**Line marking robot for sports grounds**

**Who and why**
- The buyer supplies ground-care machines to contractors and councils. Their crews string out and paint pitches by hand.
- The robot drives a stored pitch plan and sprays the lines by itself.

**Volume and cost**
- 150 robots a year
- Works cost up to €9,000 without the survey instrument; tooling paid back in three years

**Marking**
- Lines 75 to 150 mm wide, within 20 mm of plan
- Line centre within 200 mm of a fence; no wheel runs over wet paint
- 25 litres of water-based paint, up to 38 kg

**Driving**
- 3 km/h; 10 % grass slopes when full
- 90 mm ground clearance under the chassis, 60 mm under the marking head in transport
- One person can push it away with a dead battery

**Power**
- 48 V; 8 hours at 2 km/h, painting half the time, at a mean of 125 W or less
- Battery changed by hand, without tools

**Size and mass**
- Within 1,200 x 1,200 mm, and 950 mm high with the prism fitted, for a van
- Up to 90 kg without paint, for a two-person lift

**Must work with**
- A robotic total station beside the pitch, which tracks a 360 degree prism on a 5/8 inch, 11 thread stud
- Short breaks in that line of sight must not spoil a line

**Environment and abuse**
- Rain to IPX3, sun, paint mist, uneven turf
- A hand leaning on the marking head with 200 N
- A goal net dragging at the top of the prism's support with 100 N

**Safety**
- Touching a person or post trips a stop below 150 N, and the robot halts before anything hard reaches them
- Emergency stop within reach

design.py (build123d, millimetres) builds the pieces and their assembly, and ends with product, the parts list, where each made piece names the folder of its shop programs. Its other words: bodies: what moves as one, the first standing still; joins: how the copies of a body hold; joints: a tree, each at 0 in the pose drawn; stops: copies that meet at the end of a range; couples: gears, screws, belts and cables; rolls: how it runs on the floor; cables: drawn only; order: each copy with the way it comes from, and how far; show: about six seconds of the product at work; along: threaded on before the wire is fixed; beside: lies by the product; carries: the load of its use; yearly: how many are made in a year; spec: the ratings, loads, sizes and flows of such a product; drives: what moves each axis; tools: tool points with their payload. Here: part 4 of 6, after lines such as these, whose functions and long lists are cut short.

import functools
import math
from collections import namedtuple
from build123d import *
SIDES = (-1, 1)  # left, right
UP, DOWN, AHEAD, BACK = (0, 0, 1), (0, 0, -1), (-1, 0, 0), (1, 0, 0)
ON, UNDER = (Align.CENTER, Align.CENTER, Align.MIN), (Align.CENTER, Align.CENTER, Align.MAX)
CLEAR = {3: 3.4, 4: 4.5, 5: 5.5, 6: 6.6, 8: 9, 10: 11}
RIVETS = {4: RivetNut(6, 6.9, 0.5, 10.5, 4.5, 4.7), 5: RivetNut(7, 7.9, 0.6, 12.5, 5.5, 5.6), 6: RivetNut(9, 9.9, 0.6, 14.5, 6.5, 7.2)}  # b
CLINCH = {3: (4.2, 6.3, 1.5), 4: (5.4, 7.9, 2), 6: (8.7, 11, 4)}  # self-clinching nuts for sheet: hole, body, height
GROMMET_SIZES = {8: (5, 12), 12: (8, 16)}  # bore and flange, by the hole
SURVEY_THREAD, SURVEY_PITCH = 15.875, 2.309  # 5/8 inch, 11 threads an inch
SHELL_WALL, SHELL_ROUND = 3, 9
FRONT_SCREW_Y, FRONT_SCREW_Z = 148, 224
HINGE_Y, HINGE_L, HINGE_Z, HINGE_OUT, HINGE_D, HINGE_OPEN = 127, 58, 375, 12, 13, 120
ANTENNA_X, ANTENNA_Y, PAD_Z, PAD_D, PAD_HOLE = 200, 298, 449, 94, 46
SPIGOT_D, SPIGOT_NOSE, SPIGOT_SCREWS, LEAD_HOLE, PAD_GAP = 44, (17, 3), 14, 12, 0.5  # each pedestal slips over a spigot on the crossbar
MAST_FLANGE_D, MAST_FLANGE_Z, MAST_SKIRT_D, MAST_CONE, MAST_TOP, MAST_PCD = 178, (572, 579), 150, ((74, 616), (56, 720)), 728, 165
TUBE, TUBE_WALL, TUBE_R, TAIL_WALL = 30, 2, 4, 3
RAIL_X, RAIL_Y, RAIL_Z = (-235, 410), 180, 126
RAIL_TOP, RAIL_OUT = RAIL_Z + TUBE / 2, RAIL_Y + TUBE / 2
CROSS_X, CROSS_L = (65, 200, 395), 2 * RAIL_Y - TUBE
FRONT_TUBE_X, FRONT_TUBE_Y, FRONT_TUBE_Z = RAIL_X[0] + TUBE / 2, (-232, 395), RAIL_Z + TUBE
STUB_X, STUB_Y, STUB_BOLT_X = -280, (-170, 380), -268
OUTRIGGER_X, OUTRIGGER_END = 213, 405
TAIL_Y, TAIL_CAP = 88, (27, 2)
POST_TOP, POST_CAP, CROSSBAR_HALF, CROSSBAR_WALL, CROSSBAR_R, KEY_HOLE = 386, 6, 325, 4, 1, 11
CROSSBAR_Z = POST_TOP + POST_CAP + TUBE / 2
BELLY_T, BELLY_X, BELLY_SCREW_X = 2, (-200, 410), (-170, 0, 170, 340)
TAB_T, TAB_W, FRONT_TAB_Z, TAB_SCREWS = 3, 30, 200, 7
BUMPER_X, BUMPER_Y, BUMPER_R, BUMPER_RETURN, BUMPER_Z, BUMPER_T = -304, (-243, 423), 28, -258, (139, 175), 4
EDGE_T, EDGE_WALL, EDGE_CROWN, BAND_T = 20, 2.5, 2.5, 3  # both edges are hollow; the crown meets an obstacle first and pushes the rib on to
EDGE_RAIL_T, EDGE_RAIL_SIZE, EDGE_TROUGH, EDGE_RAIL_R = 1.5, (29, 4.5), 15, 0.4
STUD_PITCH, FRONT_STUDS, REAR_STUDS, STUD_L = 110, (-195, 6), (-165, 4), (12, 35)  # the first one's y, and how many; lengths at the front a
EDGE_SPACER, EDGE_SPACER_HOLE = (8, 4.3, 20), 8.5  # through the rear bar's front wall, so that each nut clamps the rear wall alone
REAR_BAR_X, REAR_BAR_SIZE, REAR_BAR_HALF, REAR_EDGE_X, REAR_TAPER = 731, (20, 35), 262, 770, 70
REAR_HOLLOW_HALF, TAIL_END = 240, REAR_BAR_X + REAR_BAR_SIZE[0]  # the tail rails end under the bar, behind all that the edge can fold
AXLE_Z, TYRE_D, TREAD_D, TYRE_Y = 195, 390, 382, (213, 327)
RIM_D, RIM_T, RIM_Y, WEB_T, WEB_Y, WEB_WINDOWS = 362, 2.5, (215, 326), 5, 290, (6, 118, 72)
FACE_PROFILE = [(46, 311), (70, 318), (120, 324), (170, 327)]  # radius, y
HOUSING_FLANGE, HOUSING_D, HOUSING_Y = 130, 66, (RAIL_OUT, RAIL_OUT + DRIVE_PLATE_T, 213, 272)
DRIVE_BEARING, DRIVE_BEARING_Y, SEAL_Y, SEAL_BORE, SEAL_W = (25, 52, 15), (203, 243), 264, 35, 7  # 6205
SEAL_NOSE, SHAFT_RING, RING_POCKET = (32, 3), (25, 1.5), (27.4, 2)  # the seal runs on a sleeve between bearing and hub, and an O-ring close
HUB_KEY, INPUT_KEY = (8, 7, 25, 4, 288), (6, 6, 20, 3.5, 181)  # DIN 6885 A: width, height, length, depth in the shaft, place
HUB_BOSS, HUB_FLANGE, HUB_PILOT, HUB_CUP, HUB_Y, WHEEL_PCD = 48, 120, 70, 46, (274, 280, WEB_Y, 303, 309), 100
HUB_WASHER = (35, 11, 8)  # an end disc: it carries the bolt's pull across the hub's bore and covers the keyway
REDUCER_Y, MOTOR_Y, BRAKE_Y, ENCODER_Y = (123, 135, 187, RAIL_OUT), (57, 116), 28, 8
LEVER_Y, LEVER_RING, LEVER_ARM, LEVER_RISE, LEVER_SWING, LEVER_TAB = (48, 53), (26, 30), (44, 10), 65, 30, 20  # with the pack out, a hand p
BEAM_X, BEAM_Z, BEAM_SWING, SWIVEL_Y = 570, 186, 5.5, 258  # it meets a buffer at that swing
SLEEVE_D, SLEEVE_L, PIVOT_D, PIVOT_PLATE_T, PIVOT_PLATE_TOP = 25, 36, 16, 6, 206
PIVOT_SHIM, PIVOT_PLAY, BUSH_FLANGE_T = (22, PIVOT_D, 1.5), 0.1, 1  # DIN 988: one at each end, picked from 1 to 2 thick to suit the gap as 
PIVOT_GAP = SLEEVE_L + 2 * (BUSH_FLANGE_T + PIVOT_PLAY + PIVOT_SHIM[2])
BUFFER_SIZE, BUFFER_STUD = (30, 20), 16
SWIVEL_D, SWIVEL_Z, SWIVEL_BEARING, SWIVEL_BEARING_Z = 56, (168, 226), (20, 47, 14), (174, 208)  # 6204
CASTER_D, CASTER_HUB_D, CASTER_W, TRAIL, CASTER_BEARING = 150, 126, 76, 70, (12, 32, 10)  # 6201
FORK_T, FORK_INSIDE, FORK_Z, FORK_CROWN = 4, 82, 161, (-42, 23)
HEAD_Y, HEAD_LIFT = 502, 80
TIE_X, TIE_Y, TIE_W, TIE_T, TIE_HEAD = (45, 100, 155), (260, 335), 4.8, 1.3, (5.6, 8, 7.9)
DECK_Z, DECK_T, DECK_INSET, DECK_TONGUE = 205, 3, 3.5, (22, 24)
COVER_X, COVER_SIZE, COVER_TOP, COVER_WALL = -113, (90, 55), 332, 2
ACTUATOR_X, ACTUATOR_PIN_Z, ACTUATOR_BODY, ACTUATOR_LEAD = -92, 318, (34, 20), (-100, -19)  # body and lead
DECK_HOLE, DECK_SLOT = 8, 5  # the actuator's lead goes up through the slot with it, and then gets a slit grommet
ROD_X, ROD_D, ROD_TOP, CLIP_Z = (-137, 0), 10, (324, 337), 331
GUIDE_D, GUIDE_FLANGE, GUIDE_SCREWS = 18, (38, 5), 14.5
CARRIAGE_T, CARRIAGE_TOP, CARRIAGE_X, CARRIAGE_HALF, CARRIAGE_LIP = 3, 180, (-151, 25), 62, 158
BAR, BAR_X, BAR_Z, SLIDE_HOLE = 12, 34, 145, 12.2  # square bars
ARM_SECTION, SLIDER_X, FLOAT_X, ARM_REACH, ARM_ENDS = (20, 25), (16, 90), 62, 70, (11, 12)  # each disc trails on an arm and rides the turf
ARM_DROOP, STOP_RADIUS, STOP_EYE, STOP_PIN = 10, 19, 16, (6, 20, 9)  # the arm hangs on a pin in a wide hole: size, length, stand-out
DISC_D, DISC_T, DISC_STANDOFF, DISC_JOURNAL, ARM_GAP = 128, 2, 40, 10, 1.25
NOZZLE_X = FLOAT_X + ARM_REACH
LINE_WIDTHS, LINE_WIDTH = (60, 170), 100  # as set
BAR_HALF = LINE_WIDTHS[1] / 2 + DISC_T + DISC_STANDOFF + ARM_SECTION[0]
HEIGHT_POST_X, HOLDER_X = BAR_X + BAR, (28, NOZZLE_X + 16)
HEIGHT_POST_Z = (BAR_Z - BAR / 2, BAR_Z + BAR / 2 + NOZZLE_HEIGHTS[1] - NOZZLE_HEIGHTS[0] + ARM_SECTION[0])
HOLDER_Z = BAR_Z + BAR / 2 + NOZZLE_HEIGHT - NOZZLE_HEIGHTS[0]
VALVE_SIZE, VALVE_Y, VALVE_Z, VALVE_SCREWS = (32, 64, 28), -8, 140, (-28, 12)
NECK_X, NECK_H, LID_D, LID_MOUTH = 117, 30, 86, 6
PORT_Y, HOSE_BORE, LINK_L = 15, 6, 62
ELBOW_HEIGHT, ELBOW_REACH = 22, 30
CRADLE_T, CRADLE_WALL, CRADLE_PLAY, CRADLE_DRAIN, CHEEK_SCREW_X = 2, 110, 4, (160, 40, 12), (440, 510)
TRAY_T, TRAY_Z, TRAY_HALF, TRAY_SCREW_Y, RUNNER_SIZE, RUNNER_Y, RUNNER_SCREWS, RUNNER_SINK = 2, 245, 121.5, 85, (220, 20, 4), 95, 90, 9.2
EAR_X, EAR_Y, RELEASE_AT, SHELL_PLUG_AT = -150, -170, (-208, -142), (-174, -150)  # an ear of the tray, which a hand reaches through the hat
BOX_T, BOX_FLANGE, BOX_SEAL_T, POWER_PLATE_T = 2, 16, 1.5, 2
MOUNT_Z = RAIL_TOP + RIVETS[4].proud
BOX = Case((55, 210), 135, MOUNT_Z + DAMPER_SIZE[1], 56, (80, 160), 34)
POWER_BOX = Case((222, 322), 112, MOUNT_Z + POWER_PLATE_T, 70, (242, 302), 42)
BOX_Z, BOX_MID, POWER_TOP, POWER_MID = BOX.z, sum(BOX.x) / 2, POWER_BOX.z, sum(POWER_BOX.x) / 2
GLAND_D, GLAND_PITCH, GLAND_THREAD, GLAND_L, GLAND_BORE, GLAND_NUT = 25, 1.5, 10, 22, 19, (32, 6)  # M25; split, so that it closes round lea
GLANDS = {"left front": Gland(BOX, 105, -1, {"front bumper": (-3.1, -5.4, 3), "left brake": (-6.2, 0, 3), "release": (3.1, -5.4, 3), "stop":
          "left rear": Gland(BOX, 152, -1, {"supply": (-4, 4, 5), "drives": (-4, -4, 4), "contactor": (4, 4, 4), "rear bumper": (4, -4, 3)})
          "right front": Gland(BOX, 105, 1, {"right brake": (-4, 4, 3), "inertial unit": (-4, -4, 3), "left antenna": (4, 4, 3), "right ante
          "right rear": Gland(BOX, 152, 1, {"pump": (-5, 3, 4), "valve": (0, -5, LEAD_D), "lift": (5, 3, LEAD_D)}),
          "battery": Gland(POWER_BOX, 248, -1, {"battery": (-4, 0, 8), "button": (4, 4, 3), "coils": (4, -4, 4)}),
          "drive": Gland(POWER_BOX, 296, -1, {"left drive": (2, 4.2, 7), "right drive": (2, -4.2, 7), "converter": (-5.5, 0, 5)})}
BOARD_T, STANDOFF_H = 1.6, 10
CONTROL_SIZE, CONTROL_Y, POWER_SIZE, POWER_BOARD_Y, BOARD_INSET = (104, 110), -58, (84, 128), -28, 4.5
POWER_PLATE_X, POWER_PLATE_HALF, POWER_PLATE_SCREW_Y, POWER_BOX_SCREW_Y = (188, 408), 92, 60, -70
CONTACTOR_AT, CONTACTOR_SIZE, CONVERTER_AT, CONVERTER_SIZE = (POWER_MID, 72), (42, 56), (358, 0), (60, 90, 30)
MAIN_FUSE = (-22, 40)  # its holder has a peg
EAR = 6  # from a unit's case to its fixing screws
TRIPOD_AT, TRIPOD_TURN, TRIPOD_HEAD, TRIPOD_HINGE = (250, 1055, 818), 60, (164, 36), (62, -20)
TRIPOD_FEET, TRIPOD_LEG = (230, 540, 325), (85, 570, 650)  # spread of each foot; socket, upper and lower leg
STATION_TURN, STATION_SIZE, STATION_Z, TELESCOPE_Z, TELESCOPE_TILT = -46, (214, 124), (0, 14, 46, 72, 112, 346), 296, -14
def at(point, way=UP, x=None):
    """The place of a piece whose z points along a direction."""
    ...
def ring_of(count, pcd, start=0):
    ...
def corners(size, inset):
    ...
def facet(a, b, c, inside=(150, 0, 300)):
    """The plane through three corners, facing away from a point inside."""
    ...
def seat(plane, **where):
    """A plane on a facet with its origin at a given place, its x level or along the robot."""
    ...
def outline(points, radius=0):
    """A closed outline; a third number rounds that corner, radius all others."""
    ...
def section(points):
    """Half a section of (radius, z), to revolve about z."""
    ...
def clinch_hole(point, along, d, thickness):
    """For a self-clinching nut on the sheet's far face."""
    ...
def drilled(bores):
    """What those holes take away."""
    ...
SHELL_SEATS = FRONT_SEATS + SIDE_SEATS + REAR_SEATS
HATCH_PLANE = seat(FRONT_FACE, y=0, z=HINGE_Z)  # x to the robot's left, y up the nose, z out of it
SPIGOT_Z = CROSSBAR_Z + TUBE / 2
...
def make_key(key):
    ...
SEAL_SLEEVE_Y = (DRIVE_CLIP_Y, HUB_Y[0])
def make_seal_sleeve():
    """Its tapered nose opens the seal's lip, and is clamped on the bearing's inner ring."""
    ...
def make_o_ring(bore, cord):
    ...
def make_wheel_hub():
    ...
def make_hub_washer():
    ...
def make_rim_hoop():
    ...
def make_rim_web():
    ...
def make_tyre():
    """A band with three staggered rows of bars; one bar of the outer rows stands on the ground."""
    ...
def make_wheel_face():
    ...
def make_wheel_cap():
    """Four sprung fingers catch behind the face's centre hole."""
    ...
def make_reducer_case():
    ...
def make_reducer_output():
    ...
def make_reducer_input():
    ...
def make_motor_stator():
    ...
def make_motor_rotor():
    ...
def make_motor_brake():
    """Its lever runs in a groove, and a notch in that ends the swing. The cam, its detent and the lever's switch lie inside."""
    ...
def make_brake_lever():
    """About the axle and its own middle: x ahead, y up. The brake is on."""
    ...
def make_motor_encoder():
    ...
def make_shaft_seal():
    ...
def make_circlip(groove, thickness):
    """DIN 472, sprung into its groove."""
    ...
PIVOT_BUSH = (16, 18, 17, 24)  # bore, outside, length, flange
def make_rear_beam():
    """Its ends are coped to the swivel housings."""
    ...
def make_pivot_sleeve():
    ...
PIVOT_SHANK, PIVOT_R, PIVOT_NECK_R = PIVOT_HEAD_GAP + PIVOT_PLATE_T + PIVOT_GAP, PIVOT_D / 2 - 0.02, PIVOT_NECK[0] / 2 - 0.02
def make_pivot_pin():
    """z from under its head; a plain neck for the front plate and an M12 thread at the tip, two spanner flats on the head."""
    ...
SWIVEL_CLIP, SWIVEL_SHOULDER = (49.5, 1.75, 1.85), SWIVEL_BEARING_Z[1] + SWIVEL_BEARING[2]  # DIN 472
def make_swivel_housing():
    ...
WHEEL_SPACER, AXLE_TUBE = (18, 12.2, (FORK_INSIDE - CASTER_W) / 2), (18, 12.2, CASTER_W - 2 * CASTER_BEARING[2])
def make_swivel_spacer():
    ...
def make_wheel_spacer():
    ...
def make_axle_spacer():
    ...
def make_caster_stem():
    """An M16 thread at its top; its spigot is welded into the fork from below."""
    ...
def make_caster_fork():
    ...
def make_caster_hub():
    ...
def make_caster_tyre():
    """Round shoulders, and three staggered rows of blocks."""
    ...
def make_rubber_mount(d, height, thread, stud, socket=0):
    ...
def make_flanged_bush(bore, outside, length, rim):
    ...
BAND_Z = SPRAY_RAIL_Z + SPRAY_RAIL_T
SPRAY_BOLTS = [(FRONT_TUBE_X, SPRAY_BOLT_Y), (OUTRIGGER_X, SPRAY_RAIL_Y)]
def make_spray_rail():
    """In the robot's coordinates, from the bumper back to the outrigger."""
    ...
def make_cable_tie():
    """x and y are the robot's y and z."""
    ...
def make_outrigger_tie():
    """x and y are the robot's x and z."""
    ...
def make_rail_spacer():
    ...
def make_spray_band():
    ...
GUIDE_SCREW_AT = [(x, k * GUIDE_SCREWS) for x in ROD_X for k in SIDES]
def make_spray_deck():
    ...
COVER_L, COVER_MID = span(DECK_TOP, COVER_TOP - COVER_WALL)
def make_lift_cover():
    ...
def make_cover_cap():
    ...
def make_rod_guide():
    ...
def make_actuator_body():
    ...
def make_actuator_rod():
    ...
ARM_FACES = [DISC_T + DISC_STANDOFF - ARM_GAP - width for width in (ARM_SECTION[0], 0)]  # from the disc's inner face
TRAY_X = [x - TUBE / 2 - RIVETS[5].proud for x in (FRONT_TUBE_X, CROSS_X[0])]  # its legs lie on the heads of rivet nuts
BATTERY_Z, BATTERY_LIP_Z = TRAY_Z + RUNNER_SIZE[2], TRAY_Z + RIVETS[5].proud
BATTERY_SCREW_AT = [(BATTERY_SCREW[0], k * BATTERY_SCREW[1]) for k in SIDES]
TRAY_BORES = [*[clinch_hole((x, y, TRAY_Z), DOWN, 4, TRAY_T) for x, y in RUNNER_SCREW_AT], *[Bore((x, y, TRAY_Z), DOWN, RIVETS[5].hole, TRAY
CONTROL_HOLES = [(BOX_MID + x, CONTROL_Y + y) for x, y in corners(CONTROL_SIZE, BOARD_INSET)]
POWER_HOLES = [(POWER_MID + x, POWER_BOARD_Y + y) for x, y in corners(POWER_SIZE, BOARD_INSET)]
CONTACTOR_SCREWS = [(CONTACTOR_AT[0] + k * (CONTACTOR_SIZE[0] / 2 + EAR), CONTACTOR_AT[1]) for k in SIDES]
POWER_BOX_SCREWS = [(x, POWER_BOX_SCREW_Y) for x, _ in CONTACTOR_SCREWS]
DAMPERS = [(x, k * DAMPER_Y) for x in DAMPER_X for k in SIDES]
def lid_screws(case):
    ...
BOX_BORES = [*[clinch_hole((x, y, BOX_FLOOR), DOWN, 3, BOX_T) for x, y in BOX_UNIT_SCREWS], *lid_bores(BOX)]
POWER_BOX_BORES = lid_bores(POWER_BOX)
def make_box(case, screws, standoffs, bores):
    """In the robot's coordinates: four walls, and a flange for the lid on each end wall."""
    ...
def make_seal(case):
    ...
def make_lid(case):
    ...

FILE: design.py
def make_electronics_box():
    return make_box(BOX, DAMPERS, CONTROL_HOLES, BOX_BORES)


def make_box_seal():
    return make_seal(BOX)


def make_box_lid():
    return make_lid(BOX)


def make_power_box():
    return make_box(POWER_BOX, CONTACTOR_SCREWS + POWER_BOX_SCREWS, POWER_HOLES, POWER_BOX_BORES)


def make_power_seal():
    return make_seal(POWER_BOX)


def make_power_lid():
    return make_lid(POWER_BOX)


GLAND_SEAL = (GLAND_BORE + 2, 8, 10)  # the insert: size, start, length


def make_cable_gland():
    """Its hexagon lies on z = 0, outside the wall."""
    d, start, length = GLAND_SEAL
    with BuildPart() as gland:
        add(make_panel_nut(GLAND_BORE, 30, 5))
        revolve(section([(GLAND_BORE / 2, -GLAND_THREAD), (GLAND_D / 2, -GLAND_THREAD), (GLAND_D / 2, start - 1), (14.5, start - 1), (14.5, GLAND_L, 4), (GLAND_BORE / 2, GLAND_L),
                         (GLAND_BORE / 2, start + length), (d / 2, start + length), (d / 2, start), (GLAND_BORE / 2, start)]), Axis.Z)
    return gland.part


def make_gland_insert(name):
    """Slit rubber with one hole for each lead."""
    d, start, length = GLAND_SEAL
    with BuildPart() as insert:
        with BuildSketch(Plane.XY.offset(start)):
            Circle(d / 2)
            for x, z, lead in GLANDS[name].leads.values():
                with Locations((x, -GLANDS[name].side * z)):
                    Circle(lead / 2, mode=Mode.SUBTRACT)
        extrude(amount=length)
    return insert.part


POWER_PLATE_SCREWS = [(x, k * POWER_PLATE_SCREW_Y) for x in CROSS_X[1:] for k in SIDES]
POWER_UNIT_SCREWS = [*POWER_BOX_SCREWS, *[(CONVERTER_AT[0], CONVERTER_AT[1] + k * (CONVERTER_SIZE[1] / 2 + EAR)) for k in SIDES]]
POWER_PLATE_BORES = [clinch_hole((x, y, POWER_TOP), DOWN, 4, POWER_PLATE_T) for x, y in CONTACTOR_SCREWS + POWER_UNIT_SCREWS]


def make_power_plate():
    length, mid = span(*POWER_PLATE_X)
    with BuildPart() as plate:
        with BuildSketch(Plane.XY.offset(MOUNT_Z)):
            with Locations((mid, 0)):
                RectangleRounded(length, 2 * POWER_PLATE_HALF, 6)
            with Locations(*POWER_PLATE_SCREWS):
                Circle(CLEAR[4] / 2, mode=Mode.SUBTRACT)
        extrude(amount=POWER_PLATE_T)
        add(drilled(POWER_PLATE_BORES), mode=Mode.SUBTRACT)
    return plate.part


def make_board(size, pegs=()):
    with BuildPart() as board:
        with BuildSketch():
            Rectangle(*size)
            with Locations(*corners(size, BOARD_INSET)):
                Circle(1.6, mode=Mode.SUBTRACT)
            for peg in pegs:
                with Locations(peg):
                    Circle(1.2, mode=Mode.SUBTRACT)
        extrude(amount=BOARD_T)
    return board.part


def make_controller_board():
    return make_board(CONTROL_SIZE)


def make_power_board():
    return make_board(POWER_SIZE, [MAIN_FUSE])


def make_module(size, screw, ears=Axis.X, fins=0):
    """A cased unit with a fixing ear at each end, and cooling fins on top if it has any."""
    reach = (size[0] if ears == Axis.X else size[1]) / 2 + EAR
    with BuildPart() as module:
        Box(*size, align=ON)
        fillet(module.edges().filter_by(Axis.Z), 2)
        with BuildSketch():
            SlotOverall(2 * reach + 10, 12, rotation=0 if ears == Axis.X else 90)
        extrude(amount=2)
        with Locations(*[(ears.direction * (k * reach) + Vector(0, 0, 2)) for k in SIDES]):
            Hole(screw / 2)
        if fins:
            with Locations((0, 0, size[2])):
                with GridLocations(0, size[1] / (fins + 0.6), 1, fins):
                    Box(size[0] + 2, size[1] / (fins + 0.6) - 2.2, 16, mode=Mode.SUBTRACT)
    return module.part


def make_contactor():
    d, height = CONTACTOR_SIZE
    with BuildPart() as contactor:
        Cylinder(d / 2, height - 10, align=ON)
        with BuildSketch():
            SlotOverall(d + 2 * EAR + 10, 14)
        extrude(amount=2)
        with Locations(*[(k * 10, 0, 0) for k in SIDES]):
            Cylinder(3, height, align=ON)  # main terminals
        with Locations((0, 0, height - 10)):
            Box(2, d - 8, 9, align=ON)
        with Locations(*[(k * (d / 2 + EAR), 0, 2) for k in SIDES]):
            Hole(CLEAR[4] / 2)
    return contactor.part


def make_grommet(hole, panel):
    r, bore, lip = hole / 2, GROMMET_SIZES[hole][0], GROMMET_SIZES[hole][1] / 2
    with BuildPart() as grommet:
        revolve(section([(bore / 2, 2), (lip, 2, 1), (lip, 0), (r, 0), (r, -panel), (lip, -panel), (lip, -panel - 2, 1), (bore / 2, -panel - 2)]), Axis.Z)
    return grommet.part


# ---------------------------------------------------------------- Total station and tripod, bought complete. The station faces its own -y.
def screw_head(d, height):
    """The head of a bought unit's own screw, on z = 0."""
    with BuildPart() as head:
        revolve(section([(0, -1), (d / 2, -1), (d / 2, height, 0.6 * height), (0, height)]), Axis.Z)
        with BuildSketch(Plane.XY.offset(height)):
            RegularPolygon(0.26 * d, 6)
        extrude(amount=-0.7 * height, mode=Mode.SUBTRACT)
    return head.part


def make_tripod_head():
    d, height = TRIPOD_HEAD
    with BuildPart() as head:
        Cylinder(d / 2, height, align=UNDER)
        with PolarLocations(TRIPOD_HINGE[0] + 12, 3):
            with Locations((0, 0, -7)):
                Box(56, 52, height, align=UNDER, mode=Mode.SUBTRACT)
        with PolarLocations(TRIPOD_HINGE[0], 3):
            with Locations((0, 0, TRIPOD_HINGE[1])):
                Cylinder(4, 60, rotation=(90, 0, 0))
        with PolarLocations(d / 2, 3, 60):
            with Locations(at((-4, 0, -height / 2), BACK)):
                Cylinder(8, 5, align=ON, mode=Mode.SUBTRACT)
                add(screw_head(12, 3))
        Hole(SURVEY_THREAD / 2 + 0.5)
    return head.part


def make_tripod_screw():
    with BuildPart() as screw:
        revolve(section([(0, 10), (SURVEY_THREAD / 2, 10), (SURVEY_THREAD / 2, -TRIPOD_HEAD[1]), (14, -TRIPOD_HEAD[1]), (14, -55), (18, -55), (18, -82, 3), (0, -82)]), Axis.Z)
    return screw.part


LEG_ROD, LEG_PITCH, LEG_SLIDER, LEG_RIVET = (22, 18), 54, (20, 35.6), 35
SOCKET_SEAMS, STRAP_SLOT_Z, STRAP_SIZE, STRAP_BOW = (-50, -68), -82, (1.5, 20), 30


def make_leg_socket():
    """Legs hang along -z from their hinge, which lies along y."""
    with BuildPart() as socket:
        Cylinder(11, 50, rotation=(90, 0, 0))
        Box(20, 50, 32, align=UNDER)
        with BuildSketch(Plane.XY.offset(-32)):
            RectangleRounded(30, LEG_PITCH + 26, 8)
        extrude(amount=32 - TRIPOD_LEG[0] - 15)
        Cylinder(4, 60, rotation=(90, 0, 0), mode=Mode.SUBTRACT)
        with Locations(*[at((0, k * (LEG_PITCH / 2 + 13), z), (0, k, 0)) for k in SIDES for z in (-45, -88)]):
            add(screw_head(10, 3))
        with Locations(*[(15, 0, z) for z in SOCKET_SEAMS]):
            Box(1.6, 44, 1, mode=Mode.SUBTRACT)
        with Locations((15, 0, STRAP_SLOT_Z)):
            Box(12, 30, 4, mode=Mode.SUBTRACT)
            Box(2 * STRAP_SIZE[0], STRAP_SIZE[1] + 2, 20, align=UNDER, mode=Mode.SUBTRACT)
    return socket.part


def make_leg_section(size, length, rivet):
    with BuildPart() as leg:
        with BuildSketch():
            RectangleRounded(*size, 4)
            offset(amount=-1.2, mode=Mode.SUBTRACT)
        extrude(amount=-length)
        with Locations(at((0, size[1] / 2, LEG_RIVET - length), ACROSS)):
            add(screw_head(8, rivet))
    return leg.part


def make_leg_strap():
    """The carrying strap, from the socket's slot to the clamp."""
    (thick, wide), low = STRAP_SIZE, 36 - TRIPOD_LEG[1]
    x = 15 - thick
    inside = [(x, STRAP_SLOT_Z - 2, 0), (x, STRAP_SLOT_Z - 30, 100), (x + STRAP_BOW, (STRAP_SLOT_Z + low) / 2, 400), (x, low + 20, 100), (x, low, 0)]
    with BuildPart() as strap:
        extrude(section(inside + [(x + thick, z, r) for x, z, r in inside[::-1]]), amount=wide / 2, both=True)
    return strap.part


def make_leg_clamp():
    with BuildPart() as clamp:
        with BuildSketch():
            RectangleRounded(32, LEG_PITCH + 28, 7)
            RectangleRounded(*LEG_SLIDER, 4, mode=Mode.SUBTRACT)
        extrude(amount=-36)
        with Locations((19, 0, -40)):
            Box(6, 30, 64)  # its lever
        with Locations(*[at((0, k * (LEG_PITCH / 2 + 14), -18), (0, k, 0)) for k in SIDES]):
            add(screw_head(12, 4))
    return clamp.part


def make_leg_guide():
    with BuildPart() as guide:
        with BuildSketch():
            RectangleRounded(27, LEG_SLIDER[1], 4)
        extrude(amount=14)
    return guide.part


SHOE_L = 100


def make_leg_shoe():
    with BuildPart() as shoe:
        with BuildSketch():
            RectangleRounded(26, 41, 5)
        extrude(amount=-30)
        for z, size in ((-30, (26, 41, 5)), (2 - SHOE_L, (4, 4, 1.5))):
            with BuildSketch(Plane.XY.offset(z)):
                RectangleRounded(*size)
        loft()
        extrude(section([(10, -22), (46, -30), (46, -34), (16, -46), (4, -80), (4, -30)]), amount=4, both=True)  # tread
        with Locations((0, 0, 2 - SHOE_L)):
            Sphere(2)
        with Locations(at((-13, 0, -14), AHEAD)):
            add(screw_head(8, 1.5))
    return shoe.part


FOOT_SCREWS = ring_of(3, 124, 90)


def tribrach_plate(low, high):
    with BuildPart() as plate:
        with BuildSketch(Plane.XY.offset(low)) as flat:
            RegularPolygon(106, 3, rotation=90)
            fillet(flat.vertices(), 22)
            Circle(60)
        extrude(amount=high - low)
    return plate.part


def make_tribrach_base():
    with BuildPart() as base:
        add(tribrach_plate(*STATION_Z[:2]))
        with Locations((0, 0, STATION_Z[1])):
            Cylinder(34, 2, align=ON)
            Cylinder(15, 10, align=ON)
        Cylinder(SURVEY_THREAD / 2, 12, align=ON, mode=Mode.SUBTRACT)
    return base.part


def make_knob(d, height, stem=0, stem_d=14, dish=0):
    """A fluted knob on a stem that stands on z = 0; its face may be dished."""
    with BuildPart() as knob:
        with BuildSketch(Plane.XY.offset(stem)):
            Circle(d / 2)
            with PolarLocations(d / 2 + 0.6, 20):
                Circle(1.8, mode=Mode.SUBTRACT)
        extrude(amount=height)
        Cylinder(stem_d / 2, stem + height, align=ON)
        if dish:
            with Locations((0, 0, stem + height)):
                Cone(d / 5, d / 2 - 4, dish, align=UNDER, mode=Mode.SUBTRACT)
    return knob.part


def make_foot_screw():
    with BuildPart() as screw:
        add(make_knob(42, 13, 5))
        Cylinder(8, STATION_Z[2] - STATION_Z[1], align=ON)
    return screw.part


def make_plummet_knob():
    with BuildPart() as knob:
        add(make_knob(34, 8, 2, 30))
        add(make_knob(26, 14, 11, 20, 2))
    return knob.part


YOKE_HALF, YOKE_GAP, YOKE_KNEE, YOKE_LEAN, YOKE_SCREWS, PANEL_SIZE = 78, 39, 215, 24, [(50, 268), (50, 320)], (186, 110, 16)
PANEL_PLACE = Plane((0, -STATION_SIZE[1] / 2 - 14, 160), x_dir=(1, 0, 0), z_dir=(0, -math.cos(math.radians(14)), math.sin(math.radians(14))))
PANEL_SCREWS, SCREEN_SIZE, SCREEN_X, KEYS_X, KEY_PITCH = [(x, k * 48) for x in (-86, 26, 86) for k in SIDES], (106, 60), -27, 60, (14, 10.5)
KEYPAD_FACE = PANEL_PLACE.offset(PANEL_SIZE[2])
HANDLE_BLOCKS = [((-73, 66, 40), (-73, 58, 36), 23), ((73, 66, 40), (73, 58, 34), 23), ((-71, 54, 35), (-72, 46, 31), 87)]  # two feet and the post: place, length and width below and above; height
COVER_HOLES, TRIGGER_AT, LOCK_AT = [(36, 122), (36, 238), (12, 336)], (-30, 174), (34, -58, 59)  # holes and key by y and z


def yoke_side(half_depth):
    low, top = STATION_Z[4:]
    return Plane.YZ * outline([(-half_depth, low, 6), (half_depth, low, 6), (half_depth, YOKE_KNEE, 40), (half_depth - YOKE_LEAN, top, 8), (YOKE_LEAN - half_depth, top, 8), (-half_depth, YOKE_KNEE, 40)])


def make_station_body():
    front = -STATION_SIZE[1] / 2
    yoke_face = facet((0, front, YOKE_KNEE), (1, front, YOKE_KNEE), (0, front + YOKE_LEAN, STATION_Z[5]))
    with BuildPart() as body:
        add(tribrach_plate(*STATION_Z[2:4]))
        with Locations((0, -60, STATION_Z[3])):  # the notch that clocks it in the tribrach
            Box(30, 12, 24, mode=Mode.SUBTRACT)
        with Locations(at(LOCK_AT, ACROSS)):  # the lock's boss
            Cylinder(9, 16, align=ON)
        with Locations((0, 0, STATION_Z[2])):  # the plummet's housing
            Cone(20, 25, STATION_Z[2] - STATION_Z[1] - 14, align=UNDER)
        with Locations((0, 0, STATION_Z[3])):
            Cylinder(58, STATION_Z[4] - STATION_Z[3], align=ON)
        extrude(yoke_side(STATION_SIZE[1] / 2), amount=YOKE_HALF, both=True)
        with Locations((0, 0, 200)):
            Box(2 * YOKE_GAP, 200, 200, align=ON, mode=Mode.SUBTRACT)
        with Locations(*[seat(yoke_face, x=x, z=z) for x, z in YOKE_SCREWS]):
            add(screw_head(6, 1.2))
        with BuildSketch(PANEL_PLACE):
            RectangleRounded(*PANEL_SIZE[:2], 7)
        extrude(amount=PANEL_SIZE[2])
        fillet(body.faces(Select.LAST).sort_by(Axis(PANEL_PLACE.origin, PANEL_PLACE.z_dir))[-1].edges(), 2)
        with BuildSketch(PANEL_PLACE):
            Rectangle(2 * YOKE_HALF - 10, 76)
        extrude(amount=-26)
        with Locations(KEYPAD_FACE):
            with Locations(*[(x, y, -2.5) for x, y in PANEL_SCREWS]):
                Cylinder(3.5, 3, align=ON, mode=Mode.SUBTRACT)
                add(screw_head(5, 1.5))
            with Locations((SCREEN_X, 0)):
                Box(*SCREEN_SIZE, 3, align=UNDER, mode=Mode.SUBTRACT)
            with Locations((KEYS_X, 0)):
                add(make_station_keys(), mode=Mode.SUBTRACT)
    return body.part


def make_station_cover():
    """Outward along +x from the yoke."""
    depth = STATION_SIZE[0] / 2 - YOKE_HALF
    with BuildPart() as cover:
        loft([yoke_side(STATION_SIZE[1] / 2), Pos(depth, 0, 0) * yoke_side(STATION_SIZE[1] / 2 - 20)])
        fillet(cover.faces().sort_by(Axis.X)[-1].edges(), 4)
        with Locations(*[at((depth - 6, k * y, z), BACK) for y, z in COVER_HOLES for k in SIDES]):
            Cylinder(3, 8, align=ON, mode=Mode.SUBTRACT)
            add(screw_head(4.5, 1.5))
    return cover.part


def make_trigger_key():
    with BuildPart() as key:
        with BuildSketch():
            SlotOverall(22, 12, rotation=90)
        extrude(amount=3, taper=15)
    return key.part


def make_station_handle():
    """Its left post is the radio's housing."""
    top = STATION_Z[5]
    with BuildPart() as handle:
        extrude(section([(-50, top + 84), (-50, top + 66), (64, top + 66, 12), (66, top + 18), (96, top + 18), (90, top + 84, 34)]), amount=14, both=True)
        chamfer(handle.edges().filter_by(Plane.XZ).filter_by(lambda edge: edge.center().X > -49 and edge.center().Z > top + 19), 3)
        for below, above, height in HANDLE_BLOCKS:
            with BuildPart() as block:
                for z, (x, *size) in ((top, below), (top + height, above)):
                    with BuildSketch(Plane.XY.offset(z)):
                        with Locations((x, 0)):
                            RectangleRounded(*size, 8)
                loft()
                fillet(block.faces().sort_by(Axis.Z)[-1].edges(), 4)
        with BuildSketch(Plane.XZ.offset(18)):
            with Locations((-64, top + 76)):
                SlotOverall(15, 5)
        extrude(amount=-4, mode=Mode.SUBTRACT)
    return handle.part


def make_telescope():
    """About its tilt axis."""
    with BuildPart() as telescope:
        extrude(Plane.YZ * outline([(-48, -66), (48, -66), (62, 0, 60), (48, 62), (-48, 62), (-62, 0, 60)], 14), amount=YOKE_GAP - 2, both=True)
        fillet(telescope.edges().filter_by(Plane.YZ).filter_by(lambda e: abs(e.center().X) > 30), 7)
        with Locations(*[(0, j * 58, k * 34) for j in SIDES for k in SIDES]):  # seams of its upper and lower cover
            Box(2 * YOKE_GAP, 10, 1, mode=Mode.SUBTRACT)
        with Locations(*[at((j * 29, -46, k * 46), (0, -1, 0)) for j in SIDES for k in SIDES]):  # their screws
            Cylinder(3.5, 12, align=ON, mode=Mode.SUBTRACT)
            add(screw_head(5, 1.5))
        Cylinder(16, 2 * YOKE_GAP, rotation=(0, 90, 0))
        Cylinder(33, 148, rotation=(90, 0, 0))
        with Locations(at((0, -74, 0), (0, -1, 0))):  # the focusing ring and its two grips
            add(Pos(0, 0, -2) * make_ring(60, 58, 2), mode=Mode.SUBTRACT)
            with Locations(*[(0, k * 25) for k in SIDES]):
                Box(14, 4, 3, align=ON)
        with Locations(*[(0, 0, z) for z in (64, -68)]):
            Box(10, 30, 12)  # sights
    return telescope.part


def make_station_screen():
    with BuildPart() as screen:
        Box(*SCREEN_SIZE, 1, align=ON)
    return screen.part


def make_station_keys():
    """A mat behind the panel's face: number keys, a key under them, the power key, and four arrows."""
    with BuildPart() as keys:
        with Locations((0, 3, -3)):
            Box(40, 94, 1, align=ON)
            with Locations((0, 16)):
                with GridLocations(*KEY_PITCH, 3, 6):
                    Cylinder(4, 5, align=ON)
            with Locations((-KEY_PITCH[0], -21), (-KEY_PITCH[0], -40)):
                Cylinder(4.5, 5, align=ON)
            with Locations((5, -30)):
                with PolarLocations(7, 4):
                    Cylinder(4, 5, align=ON)
    return keys.part


# ---------------------------------------------------------------- Standard parts
HEADS = {"ISO4762": {3: (5.5, 3), 4: (7, 4), 5: (8.5, 5), 6: (10, 6), 8: (13, 8), 10: (16, 10)}, "ISO7380": {3: (5.7, 1.65), 4: (7.6, 2.2), 5: (9.5, 2.75), 6: (10.5, 3.3)},
         "ISO7045": {3: (5.6, 2.4), 6: (12, 4.6)}, "ISO4017": {8: (13, 5.3), 10: (16, 6.4), 12: (18, 7.5)}, "ISO10642": {4: (8.96, 2.48)}, "TAPPING": {2.9: (5.5, 2.4)}}
LOCK_NUTS = {4: (7, 3.2, 5), 12: (18, 10.8, 14.4), 16: (24, 14.8, 19.6)}  # across flats, hexagon, overall
WASHERS = {4: (9, 4.3, 0.8), 5: (10, 5.3, 1), 8: (16, 8.4, 1.6), 12: (24, 13, 2.5)}
WIDE_WASHERS = {6: (18, 6.4, 1.6), 10: (30, 10.5, 2.5)}  # ISO 7093

@functools.cache
def make_screw(name):
    """By its name in the standard, such as ISO4762 M4x12."""
    standard, size = name.split()
    d, length = (float(v) for v in size.lstrip("M").split("x"))
    across, height = HEADS[standard][d]
    r = across / 2
    with BuildPart() as screw:
        revolve(section([(0, 0), (d / 2, 0), (d / 2, 0.1 * d - length), (0.4 * d, -length), (0, -length)]), Axis.Z)
        if standard == "ISO4017":
            with BuildSketch():
                RegularPolygon(r, 6, major_radius=False)
            extrude(amount=height)
        elif standard == "ISO10642":
            Cone(d / 2, r, height, align=UNDER)
        elif standard == "ISO4762":
            revolve(section([(0, 0), (r, 0), (r, height, 0.1 * d), (0, height)]), Axis.Z)
        else:
            revolve(section([(0, 0), (r, 0), (r, 0.75 * height, 0.5 * height), (0.4 * r, height), (0, height)]), Axis.Z)
        if standard != "ISO4017":
            with BuildSketch(Plane.XY.offset(0 if standard == "ISO10642" else height)):
                if standard in ("ISO7045", "TAPPING"):
                    Rectangle(d, 0.2 * d)
                    Rectangle(0.2 * d, d)
                else:
                    RegularPolygon(0.4 * d if standard == "ISO4762" else 0.3 * d, 6, major_radius=False)
            extrude(amount=-0.55 * height, mode=Mode.SUBTRACT)
    return screw.part


def make_lock_nut(d):
    across, height, overall = LOCK_NUTS[d]
    with BuildPart() as nut:
        add(make_panel_nut(d, across, height))
        revolve(section([(d / 2, height), (0.47 * across, height), (0.4 * across, overall), (d / 2, overall)]), Axis.Z)
    return nut.part


def make_thumb_screw(d, length):
    with BuildPart() as screw:
        with BuildSketch():
            Circle(2 * d)
            with PolarLocations(2 * d + 0.2, 24):
                Circle(0.6, mode=Mode.SUBTRACT)
        extrude(amount=0.85 * d)
        Cylinder(d / 2, length, align=UNDER)
    return screw.part


def make_washer(d, sizes=WASHERS):
    return make_ring(*sizes[d])


def make_rivet_nut(d):
    """Its body has swelled to fill the hole; the thread is at the far end."""
    nut = RIVETS[d]
    end = nut.proud - nut.length  # the collar that folds behind the wall isn't drawn
    with BuildPart() as part:
        revolve(section([(nut.neck / 2, nut.proud), (nut.head / 2, nut.proud), (nut.head / 2, 0), (nut.hole / 2, 0), (nut.hole / 2, end), (d / 2, end), (d / 2, end + nut.thread), (nut.neck / 2, end + nut.thread)]), Axis.Z)
    return part.part


def make_clinch_nut(d):
    shank, body, height = CLINCH[d]
    with BuildPart() as nut:
        Cylinder(body / 2, height, align=ON)
        Cylinder(shank / 2, 0.9, align=UNDER)
        Hole(d / 2)
    return nut.part


def make_press_stud(d, length):
    """Its head lies flush in the sheet, on z = 0."""
    with BuildPart() as stud:
        Cylinder(d / 2, length, align=ON)
        chamfer(stud.edges().sort_by(Axis.Z)[-1], 0.12 * d)
    return stud.part


def make_insert(d, length):
    with BuildPart() as insert:
        Cylinder((d + 1) / 2, length, align=UNDER)
        Hole(d / 2)
    return insert.part


def make_spring_pin(d, length):
    with BuildPart() as pin:
        Cylinder(d / 2, length)
        Cylinder(d / 2 - 1, length, mode=Mode.SUBTRACT)
        Box(d, 0.4, length, align=(Align.MIN, Align.CENTER, Align.CENTER), mode=Mode.SUBTRACT)
    return pin.part


def make_e_clip():
    with BuildPart() as clip:
        with BuildSketch():
            Circle(8)
            Circle(4, mode=Mode.SUBTRACT)
            Rectangle(10, 6.6, align=(Align.MIN, Align.CENTER), mode=Mode.SUBTRACT)
        extrude(amount=1)
    return clip.part


BEARING_SPLIT = {25: 33.6, 20: 28.6, 12: 18.4}  # outside of the inner ring, by bore


def make_inner_ring(bearing):
    return make_ring(BEARING_SPLIT[bearing[0]], bearing[0], bearing[2])


def make_outer_ring(bearing):
    """With its seals, which stand back from the faces."""
    r, inner, width = bearing[1] / 2, BEARING_SPLIT[bearing[0]] / 2 + 0.05, bearing[2]
    lip = r - (inner - bearing[0] / 2)
    with BuildPart() as ring:
        revolve(section([(inner, 0.3), (lip, 0.3), (lip, 0), (r, 0), (r, width), (lip, width), (lip, width - 0.3), (inner, width - 0.3)]), Axis.Z)
    return ring.part


# ---------------------------------------------------------------- Where the pieces sit
def across(x, y, z):
    """A tube or bar that lies across the robot."""
    return Location((x, y, z), (0, 0, 90))


def upright(x, y, z):
    return Plane((x, y, z), x_dir=UP, z_dir=AHEAD).location


def spots(points, z, way=UP):
    return [at((x, y, z), way) for x, y in points]


def within(places, *inner):
    return [place * spot for place in places for spot in inner]


def lifted(*heights):
    return [Pos(0, 0, z) for z in heights]


def placed(piece, places):
    return [place * piece for place in places]


def rivet_nuts(d, seats):
    return placed(make_rivet_nut(d), within(seats, Pos(0, 0, -RIVETS[d].proud)))


def behind(bores):
    """Where those holes leave their sheet."""
    return [at(Vector(bore.at) + Vector(bore.along) * bore.depth, bore.along) for bore in bores]


FLIP = Rot(180, 0, 0)
BELLY_SEATS, TAB_SEATS = spots(BELLY_SCREWS, BELLY_Z + BELLY_T, DOWN), [at((TAB_SEAT_X, y, FRONT_TUBE_Z), BACK) for y in TAB_SCREW_Y]
TRAY_SEATS = [at((x, side * TRAY_SCREW_Y, z), AHEAD) for x, z in zip(TRAY_X, (FRONT_TUBE_Z, RAIL_Z)) for side in SIDES]
BATTERY_SEATS = spots(BATTERY_SCREW_AT, BATTERY_LIP_Z)
CHEEK_SEATS = [at((x, side * CRADLE_HALF, RAIL_Z), (0, side, 0)) for side in SIDES for x in CHEEK_SCREW_X]
BUFFERS = [(BEAM_X, side * TAIL_Y) for side in SIDES]
SHELL_NUTS = [plane.offset(-SHELL_WALL - TAB_T).location * FLIP for plane in SHELL_SEATS]
SHEET_NUTS = behind(SHELF_BORES[-1][2:] + SHELF_BORES[1][2:] + TRAY_BORES[:4] + BOX_BORES[4:] + POWER_PLATE_BORES + POWER_BOX_BORES)
AXLES = [Plane((0, 0, AXLE_Z), x_dir=(-side, 0, 0), z_dir=(0, side, 0)).location for side in SIDES]
MOTORS = [at((0, 0, AXLE_Z), (0, side, 0), AHEAD) for side in SIDES]  # their plugs look ahead
KEY_PLACES = [Plane((floor, 0, key[4]), x_dir=UP, z_dir=BACK).location for key, floor in KEY_SEATS]
LEVERS = [at((0, side * sum(LEVER_Y) / 2, AXLE_Z), ACROSS, AHEAD) for side in SIDES]
EDGE_RAILS = [at((BAND_X, RIBBON_MID, RIBBON_Z), AHEAD, ACROSS), at((REAR_EDGE_FROM, 0, REAR_BAR_Z), BACK, ACROSS)]
FRONT_STUD_SEATS, REAR_STUD_SEATS = (within([rail], *[at(bore.at, DOWN) for bore in bores[1:]]) for rail, bores in zip(EDGE_RAILS, (FRONT_RAIL_BORES, REAR_RAIL_BORES)))
EDGE_SPACERS = within(REAR_STUD_SEATS, Pos(0, 0, EDGE_RAIL_T + TUBE_WALL))
EDGE_NUT_SEATS = within(FRONT_STUD_SEATS, Pos(0, 0, EDGE_RAIL_T + BAND_T)) + within(EDGE_SPACERS, Pos(0, 0, EDGE_SPACER[2]))
PIVOT = at((BEAM_X, 0, BEAM_Z), BACK)
PIVOT_FRONT = PIVOT * FLIP * Pos(0, 0, PIVOT_GAP / 2)  # the front plate's inner face
SWIVELS = [Pos(BEAM_X, side * SWIVEL_Y, 0) for side in SIDES]
CASTERS = [at((BEAM_X + TRAIL, side * SWIVEL_Y, CASTER_D / 2), (0, side, 0)) for side in SIDES]
FORK_OUTSIDE = FORK_INSIDE / 2 + FORK_T
HINGES = [HATCH_PLANE.location * Pos(-side * HINGE_Y, 0, HINGE_OUT) for side in SIDES]
ANTENNAS = [Pos(ANTENNA_X, side * ANTENNA_Y, 0) for side in SIDES]
PRISM = ANTENNAS[1] * Pos(0, 0, MAST_TOP)
NECK = CAN_PLACE * Pos(NECK_X, 0, CAN_H)
COUPLING = NECK * at((ELBOW_REACH, -PORT_Y, LID_TOP + ELBOW_HEIGHT), BACK)
HEAD = Pos(0, HEAD_Y, 0)
HOLDER_TOP = HOLDER_Z + ARM_SECTION[0]
NOZZLE_ELBOW = HEAD * Pos(NOZZLE_X, 0, HOLDER_TOP)
VALVE = HEAD * Pos(CARRIAGE_X[0] + CARRIAGE_T, VALVE_Y, VALVE_Z)
SLIDER_Y = LINE_WIDTH / 2 + DISC_T + DISC_STANDOFF + ARM_SECTION[0] / 2
ARM_PLACE = HEAD * Location((FLOAT_X, 0, BAR_Z), (0, ARM_DROOP, 0))
FLOATS, DISCS = ([ARM_PLACE * at((x, side * LINE_WIDTH / 2, 0), (0, side, 0)) for side in SIDES] for x in (0, ARM_REACH))
ARM_BUSHES = Pos(0, 0, ARM_FACES[0]) * FLIP, Pos(0, 0, ARM_FACES[1])
STOP_PIN_Y = SLIDER_Y - ARM_SECTION[0] / 2 - STOP_PIN[2] + STOP_PIN[1] / 2
END_STOPS = [*[HEAD * at((BAR_X, side * BAR_HALF, BAR_Z), (0, side, 0)) for side in SIDES], HEAD * Pos(HEIGHT_POST_X, 0, HEIGHT_POST_Z[1])]
THUMB_L = 16
REAR_BOLTS = [(REAR_BAR_MID, side * TAIL_Y) for side in SIDES]
BOLT_TOPS = [*spots(BUMPER_BOLTS, BUMPER_Z[1]), *spots(SPRAY_BOLTS, BAND_Z), *spots(REAR_BOLTS, RAIL_TOP + REAR_BAR_SIZE[1])]
BOLT_HEADS = within(BOLT_TOPS, Pos(0, 0, WASHERS[8][2]))
BOSSES = [*spots(BUMPER_BOLTS + SPRAY_BOLTS[:1], BUMPER_LOW), *spots(SPRAY_BOLTS[1:] + REAR_BOLTS + BUFFERS, RAIL_TOP)]
BOARD_SEATS = [*spots(CONTROL_HOLES, BOX_Z), *spots(POWER_HOLES, POWER_TOP)]
RIMS = [Pos(sum(case.x) / 2, 0, case.z + case.height) for case in (BOX, POWER_BOX)]
LID_SEATS = [place for case in (BOX, POWER_BOX) for place in spots(lid_screws(case), case.z + case.height)]
ON_SPACERS = Pos(0, 0, WASHERS[5][2])  # the foam is squeezed by a third
RELEASE, SHELL_PLUG = Pos(*RELEASE_AT, TRAY_Z), Pos(*SHELL_PLUG_AT, TRAY_Z)
EAR_T = 2
TRIPOD = Location(TRIPOD_AT, (0, 0, TRIPOD_TURN))
STATION = Location(TRIPOD_AT, (0, 0, STATION_TURN))
TELESCOPE = STATION * Location((0, 0, TELESCOPE_Z), (TELESCOPE_TILT, 0, 0))
LEG_DROP = TRIPOD_AT[2] + TRIPOD_HINGE[1] - 2
LEGS = [TRIPOD * Rot(0, 0, 120 * k) * Location((TRIPOD_HINGE[0], 0, TRIPOD_HINGE[1]), (0, -math.degrees(math.atan2(spread - TRIPOD_HINGE[0], LEG_DROP)), 0)) for k, spread in enumerate(TRIPOD_FEET)]
SHOES = [leg * Pos(0, 0, SHOE_L - 2 - math.hypot(spread - TRIPOD_HINGE[0], LEG_DROP)) for leg, spread in zip(LEGS, TRIPOD_FEET)]
ROD_FROM, LOWER_LEG_L = TRIPOD_LEG[0] + 15, TRIPOD_LEG[2] - SHOE_L
KEYPAD = STATION * KEYPAD_FACE.location

SCREWS = {
    "Housing screw": "ISO4762 M8x20", "Reducer screw": "ISO4762 M6x20", "Motor screw": "ISO4762 M4x16", "Hub bolt": "ISO4017 M10x25", "Wheel screw": "ISO4762 M10x16", "Face screw": "ISO7380 M4x10",
    "Caster bolt": "ISO4017 M12x110", "Bumper bolt": "ISO4017 M8x20", "Spray rail bolt": "ISO4017 M8x30", "Outrigger bolt": "ISO4017 M8x60", "Rear bar bolt": "ISO4017 M8x50",
    "Belly screw": "ISO7380 M5x16", "Tab screw": "ISO4762 M5x16", "Cheek screw": "ISO4762 M6x16", "Crossbar screw": "ISO4762 M6x10", "Shell screw": "ISO7045 M6x12",
    "Hinge screw": "ISO7380 M4x8", "Hatch screw": "ISO7380 M4x8", "Spigot screw": "ISO4762 M6x16", "Pedestal screw": "ISO4762 M5x12", "Mast screw": "TAPPING 2.9x9.5", "Stand screw": "ISO7380 M5x10", "Camera screw": "TAPPING 2.9x9.5", "Dome screw": "TAPPING 2.9x25",
    "Guide screw": "ISO7380 M3x8", "Carriage screw": "ISO4762 M6x12", "Valve screw": "ISO7380 M4x10", "Stop screw": "ISO7380 M6x10", "Pump screw": "ISO4762 M4x10", "Driver screw": "ISO7380 M4x8",
    "Tray screw": "ISO7380 M5x16", "Runner screw": "ISO10642 M4x8", "Socket screw": "ISO7380 M4x8", "Damper screw": "ISO7380 M4x6", "Board screw": "ISO7045 M3x6", "Module screw": "ISO7045 M3x6",
    "Inertial unit screw": "ISO7380 M4x12", "Lid screw": "ISO7380 M4x8", "Power plate screw": "ISO7380 M4x12", "Power unit screw": "ISO7380 M4x6", "Contactor screw": "ISO7380 M4x8", "Strainer screw": "ISO7380 M4x10"}


def screws(role, places):
    return placed(make_screw(SCREWS[role]), places)


if __name__ == "__main__":
    assembly = Compound(children=[
        *placed(make_side_rail(), [Pos(RAIL_MID, side * RAIL_Y, RAIL_Z) for side in SIDES]),  # Side rail
        across(CROSS_X[0], 0, RAIL_Z) * make_axle_tube(),  # Axle tube
        *placed(make_cross_tube(), [across(x, 0, RAIL_Z) for x in CROSS_X[1:]]),  # Cross tube
        across(FRONT_TUBE_X, FRONT_TUBE_MID, FRONT_TUBE_Z) * make_front_tube(),  # Front tube
        Plane.XZ.offset(-FRONT_TUBE_Y[0]).location * Pos(FRONT_TUBE_X, 0, 0) * make_corner_plate(),  # Corner plate
        *placed(make_bumper_stub(), [Pos(STUB_MID, y, FRONT_TUBE_Z) for y in STUB_Y]),  # Bumper stub
        across(OUTRIGGER_X, OUTRIGGER_MID, RAIL_Z) * make_outrigger(),  # Outrigger
        *placed(make_tail_rail(), [Pos(TAIL_MID, side * TAIL_Y, RAIL_Z) for side in SIDES]),  # Tail rail
        *placed(make_post(), [upright(ANTENNA_X, side * RAIL_Y, POST_MID) for side in SIDES]),  # Post
        *placed(make_post_cap(), [Pos(ANTENNA_X, side * RAIL_Y, POST_TOP) for side in SIDES]),  # Post cap
        *placed(make_drive_plate(), within(AXLES, Pos(0, 0, RAIL_OUT))),  # Drive plate
        PIVOT * Pos(0, 0, PIVOT_GAP / 2) * make_pivot_plate(),  # Pivot plate
        PIVOT * Pos(0, 0, -PIVOT_GAP / 2 - PIVOT_PLATE_T) * make_front_pivot_plate(),  # Front pivot plate
        Location() * make_left_shelf(),  # Left shelf
        Location() * make_right_shelf(),  # Right shelf
        *placed(make_rear_tab(), [Pos(0, side * TAIL_Y, 0) for side in SIDES]),  # Rear tab
        Location() * make_strainer_bracket(),  # Strainer bracket
        *placed(make_tube_boss(), BOSSES),  # Tube boss
        *placed(make_tube_plug(), [at((FRONT_TUBE_X, FRONT_TUBE_Y[1], FRONT_TUBE_Z), ACROSS), *[at((x, side * RAIL_Y, RAIL_Z), way) for x, way in zip(RAIL_X, (AHEAD, BACK)) for side in SIDES],
                                   at((OUTRIGGER_X, OUTRIGGER_END, RAIL_Z), ACROSS)]),  # Tube plug
        *placed(make_tail_cap(), [at((TAIL_END, side * TAIL_Y, RAIL_Z), BACK) for side in SIDES]),  # Tail cap
        *rivet_nuts(4, spots(DAMPERS + IMU_SCREWS + POWER_PLATE_SCREWS, MOUNT_Z)),  # Rivet nut M4
        *rivet_nuts(5, BELLY_SEATS + TAB_SEATS + TRAY_SEATS + BATTERY_SEATS),  # Rivet nut M5
        *rivet_nuts(6, CHEEK_SEATS),  # Rivet nut M6
        *placed(make_clinch_nut(3), behind(BOX_BORES[:4])),  # Clinch nut M3
        *placed(make_clinch_nut(4), SHEET_NUTS),  # Clinch nut M4
        *placed(make_clinch_nut(6), SHELL_NUTS),  # Clinch nut M6
        Pos(0, 0, BELLY_Z) * make_belly_plate(),  # Belly plate
        *screws("Belly screw", within(BELLY_SEATS, Pos(0, 0, BELLY_T))),  # Belly screw
        *placed(make_front_tab(), [Pos(0, side * FRONT_SCREW_Y, 0) for side in SIDES]),  # Front tab
        *screws("Tab screw", within(TAB_SEATS, Pos(0, 0, TAB_T))),  # Tab screw
        across(ANTENNA_X, 0, CROSSBAR_Z) * make_crossbar(),  # Crossbar
        *screws("Crossbar screw", [Pos(ANTENNA_X, side * RAIL_Y, SPIGOT_Z - TUBE + CROSSBAR_WALL) for side in SIDES]),  # Crossbar screw
        *placed(make_grommet(LEAD_HOLE, CROSSBAR_WALL), within(ANTENNAS, Pos(0, 0, SPIGOT_Z - TUBE) * FLIP)),  # Antenna grommet
        CAN_PLACE * make_cradle_floor(),  # Cradle floor
        *placed(make_cradle_cheek(), [Plane.XZ.offset(y).location for y in (CRADLE_HALF, -CRADLE_HALF - CRADLE_T)]),  # Cradle cheek
        *screws("Cheek screw", within(CHEEK_SEATS, Pos(0, 0, CRADLE_T))),  # Cheek screw

        Location() * make_bumper_plate(),  # Bumper plate
        Location() * make_bumper_band(),  # Bumper band
        EDGE_RAILS[0] * make_front_edge_rail(),  # Front edge rail
        *placed(make_press_stud(4, STUD_L[0]), FRONT_STUD_SEATS),  # Front edge stud
        Location((BAND_X - EDGE_RAIL_T, RIBBON_MID, RIBBON_Z), (0, 0, 180)) * make_ribbon_switch(RIBBON_L),  # Front ribbon switch
        Location() * make_front_edge(),  # Front edge
        across(REAR_BAR_MID, 0, REAR_BAR_Z) * make_rear_bar(),  # Rear bar
        *placed(make_bar_sleeve(), spots(REAR_BOLTS, RAIL_TOP)),  # Bar sleeve
        *placed(make_tube_plug(REAR_BAR_SIZE), [at((REAR_BAR_MID, side * REAR_BAR_HALF, REAR_BAR_Z), (0, side, 0)) for side in SIDES]),  # Bar plug
        EDGE_RAILS[1] * make_rear_edge_rail(),  # Rear edge rail
        *placed(make_press_stud(4, STUD_L[1]), REAR_STUD_SEATS),  # Rear edge stud
        Pos(REAR_EDGE_FROM + EDGE_RAIL_T, 0, REAR_BAR_Z) * make_ribbon_switch(REAR_RIBBON_L),  # Rear ribbon switch
        Pos(REAR_EDGE_FROM, 0, REAR_BAR_Z) * make_rear_edge(),  # Rear edge
        *placed(make_ring(*EDGE_SPACER), EDGE_SPACERS),  # Edge spacer
        *placed(make_washer(4), EDGE_NUT_SEATS),  # Edge washer
        *placed(make_lock_nut(4), within(EDGE_NUT_SEATS, Pos(0, 0, WASHERS[4][2]))),  # Edge nut
        *placed(make_washer(8), BOLT_TOPS),  # Bolt washer
        *screws("Bumper bolt", BOLT_HEADS[:3]),  # Bumper bolt
        *screws("Spray rail bolt", BOLT_HEADS[3:4]),  # Spray rail bolt
        *screws("Outrigger bolt", BOLT_HEADS[4:5]),  # Outrigger bolt
        *screws("Rear bar bolt", BOLT_HEADS[5:]),  # Rear bar bolt

        *placed(make_bearing_housing(), AXLES),  # Bearing housing
        *screws("Housing screw", within(AXLES, *spots(HOUSING_SCREWS, HOUSING_Y[2]))),  # Housing screw
        *placed(make_drive_shaft(), AXLES),  # Drive shaft
        *placed(make_inner_ring(DRIVE_BEARING), within(AXLES, *lifted(*DRIVE_BEARING_Y))),  # Drive bearing inner
        *placed(make_outer_ring(DRIVE_BEARING), within(AXLES, *lifted(*DRIVE_BEARING_Y))),  # Drive bearing outer
        *placed(make_circlip(*DRIVE_CLIP[:2]), within(AXLES, Pos(0, 0, DRIVE_CLIP_Y))),  # Drive circlip
        *placed(make_shaft_seal(), within(AXLES, Pos(0, 0, SEAL_Y))),  # Shaft seal
        *placed(make_seal_sleeve(), AXLES),  # Seal sleeve
        *placed(make_o_ring(*SHAFT_RING), within(AXLES, Pos(0, 0, SEAL_SLEEVE_Y[0] + RING_POCKET[1] / 2))),  # Sleeve ring
        *placed(make_key(HUB_KEY), within(AXLES, KEY_PLACES[0])),  # Hub key
        *placed(make_key(INPUT_KEY), within(AXLES, KEY_PLACES[1])),  # Input key
        *placed(make_reducer_case(), MOTORS),  # Reducer case
        *placed(make_reducer_output(), AXLES),  # Reducer output
        *placed(make_reducer_input(), MOTORS),  # Reducer input
        *screws("Reducer screw", within(MOTORS, *spots(REDUCER_SCREWS, REDUCER_Y[2], DOWN))),  # Reducer screw
        *placed(make_motor_stator(), MOTORS),  # Motor stator
        *placed(make_motor_rotor(), MOTORS),  # Motor rotor
        *placed(make_motor_brake(), MOTORS),  # Motor brake
        *placed(make_brake_lever(), LEVERS),  # Brake lever
        *placed(make_motor_encoder(), MOTORS),  # Motor encoder
        *screws("Motor screw", within(MOTORS, *spots(MOTOR_SCREWS, MOTOR_Y[1], DOWN))),  # Motor screw
        *placed(make_wheel_hub(), AXLES),  # Wheel hub
        *placed(make_hub_washer(), within(AXLES, Pos(0, 0, HUB_Y[3]))),  # Hub washer
        *screws("Hub bolt", within(AXLES, Pos(0, 0, HUB_Y[3] + HUB_WASHER[2]))),  # Hub bolt
        *placed(make_rim_web(), AXLES),  # Rim web
        *placed(make_rim_hoop(), AXLES),  # Rim hoop
        *placed(make_tyre(), AXLES),  # Tyre
        *screws("Wheel screw", within(AXLES, *spots(WHEEL_SCREWS, WEB_Y + WEB_T))),  # Wheel screw
        *placed(make_wheel_face(), AXLES),  # Wheel face
        *screws("Face screw", within(AXLES, *spots(FACE_SCREWS, FACE_PROFILE[0][1]))),  # Face screw
        *placed(make_wheel_cap(), AXLES),  # Wheel cap

        *placed(make_rubber_mount(*BUFFER_SIZE, 8, BUFFER_STUD), spots(BUFFERS, RAIL_TOP)),  # Beam buffer
        across(BEAM_X, 0, BEAM_Z) * make_rear_beam(),  # Rear beam
        PIVOT * make_pivot_sleeve(),  # Pivot sleeve
        *placed(make_flanged_bush(*PIVOT_BUSH), [PIVOT * turn * Pos(0, 0, SLEEVE_L / 2) for turn in (FLIP, Location())]),  # Pivot bush

        *placed(make_ring(*PIVOT_SHIM), within([PIVOT], *lifted(-PIVOT_GAP / 2, PIVOT_GAP / 2 - PIVOT_SHIM[2]))),  # Pivot shim
        PIVOT_FRONT * Pos(0, 0, -PIVOT_SHANK) * make_pivot_pin(),  # Pivot pin
        PIVOT_FRONT * Pos(0, 0, PIVOT_PLATE_T) * make_washer(12),  # Pivot washer
        PIVOT_FRONT * Pos(0, 0, PIVOT_PLATE_T + WASHERS[12][2]) * make_lock_nut(12),  # Pivot nut
        *placed(make_swivel_housing(), SWIVELS),  # Swivel housing
        *placed(make_inner_ring(SWIVEL_BEARING), within(SWIVELS, *lifted(*SWIVEL_BEARING_Z))),  # Swivel bearing inner
        *placed(make_outer_ring(SWIVEL_BEARING), within(SWIVELS, *lifted(*SWIVEL_BEARING_Z))),  # Swivel bearing outer
        *placed(make_swivel_spacer(), within(SWIVELS, Pos(0, 0, SWIVEL_BEARING_Z[0] + SWIVEL_BEARING[2]))),  # Swivel spacer
        *placed(make_circlip(*SWIVEL_CLIP[:2]), within(SWIVELS, Pos(0, 0, SWIVEL_BEARING_Z[0] - SWIVEL_CLIP[1]))),  # Swivel circlip
        *placed(make_caster_stem(), SWIVELS),  # Caster stem
        *placed(make_caster_fork(), SWIVELS),  # Caster fork
        *placed(make_lock_nut(16), within(SWIVELS, Pos(0, 0, SWIVEL_SHOULDER))),  # Stem nut
        *placed(make_caster_hub(), CASTERS),  # Caster hub
        *placed(make_caster_tyre(), CASTERS),  # Caster tyre
        *placed(make_inner_ring(CASTER_BEARING), within(CASTERS, *lifted(-CASTER_W / 2, AXLE_TUBE[2] / 2))),  # Caster bearing inner
        *placed(make_outer_ring(CASTER_BEARING), within(CASTERS, *lifted(-CASTER_W / 2, AXLE_TUBE[2] / 2))),  # Caster bearing outer
        *placed(make_axle_spacer(), within(CASTERS, Pos(0, 0, -AXLE_TUBE[2] / 2))),  # Axle spacer
        *placed(make_wheel_spacer(), within(CASTERS, *lifted(-FORK_INSIDE / 2, CASTER_W / 2))),  # Wheel spacer
        *screws("Caster bolt", within(CASTERS, FLIP * Pos(0, 0, FORK_OUTSIDE))),  # Caster bolt
        *placed(make_washer(12), within(CASTERS, Pos(0, 0, FORK_OUTSIDE))),  # Caster washer
        *placed(make_lock_nut(12), within(CASTERS, Pos(0, 0, FORK_OUTSIDE + WASHERS[12][2]))),  # Caster nut

        Location() * make_spray_rail(),  # Spray rail
        Pos(*SPRAY_BOLTS[1], RAIL_TOP) * make_rail_spacer(),  # Rail spacer
        *placed(make_cable_tie(), [Plane.YZ.offset(x).location for x in TIE_X]),  # Cable tie
        *placed(make_outrigger_tie(), [Plane.XZ.offset(-y).location for y in TIE_Y]),  # Outrigger tie
        HEAD * make_spray_band(),  # Spray band
        HEAD * make_spray_deck(),  # Spray deck
        HEAD * Pos(*ACTUATOR_LEAD, DECK_Z) * FLIP * make_grommet(DECK_HOLE, DECK_T),  # Deck grommet
        HEAD * upright(COVER_X, 0, COVER_MID) * make_lift_cover(),  # Lift cover
        HEAD * Pos(COVER_X, 0, COVER_TOP - COVER_WALL) * make_cover_cap(),  # Cover cap
        *placed(make_rod_guide(), [HEAD * Pos(x, 0, 0) for x in ROD_X]),  # Rod guide
        *screws("Guide screw", within([HEAD], *spots(GUIDE_SCREW_AT, DECK_Z - GUIDE_FLANGE[1], DOWN))),  # Guide screw
        HEAD * Pos(ACTUATOR_X, 0, 0) * make_actuator_body(),  # Actuator body
        HEAD * Pos(ACTUATOR_X, 0, 0) * make_actuator_rod(),  # Actuator rod
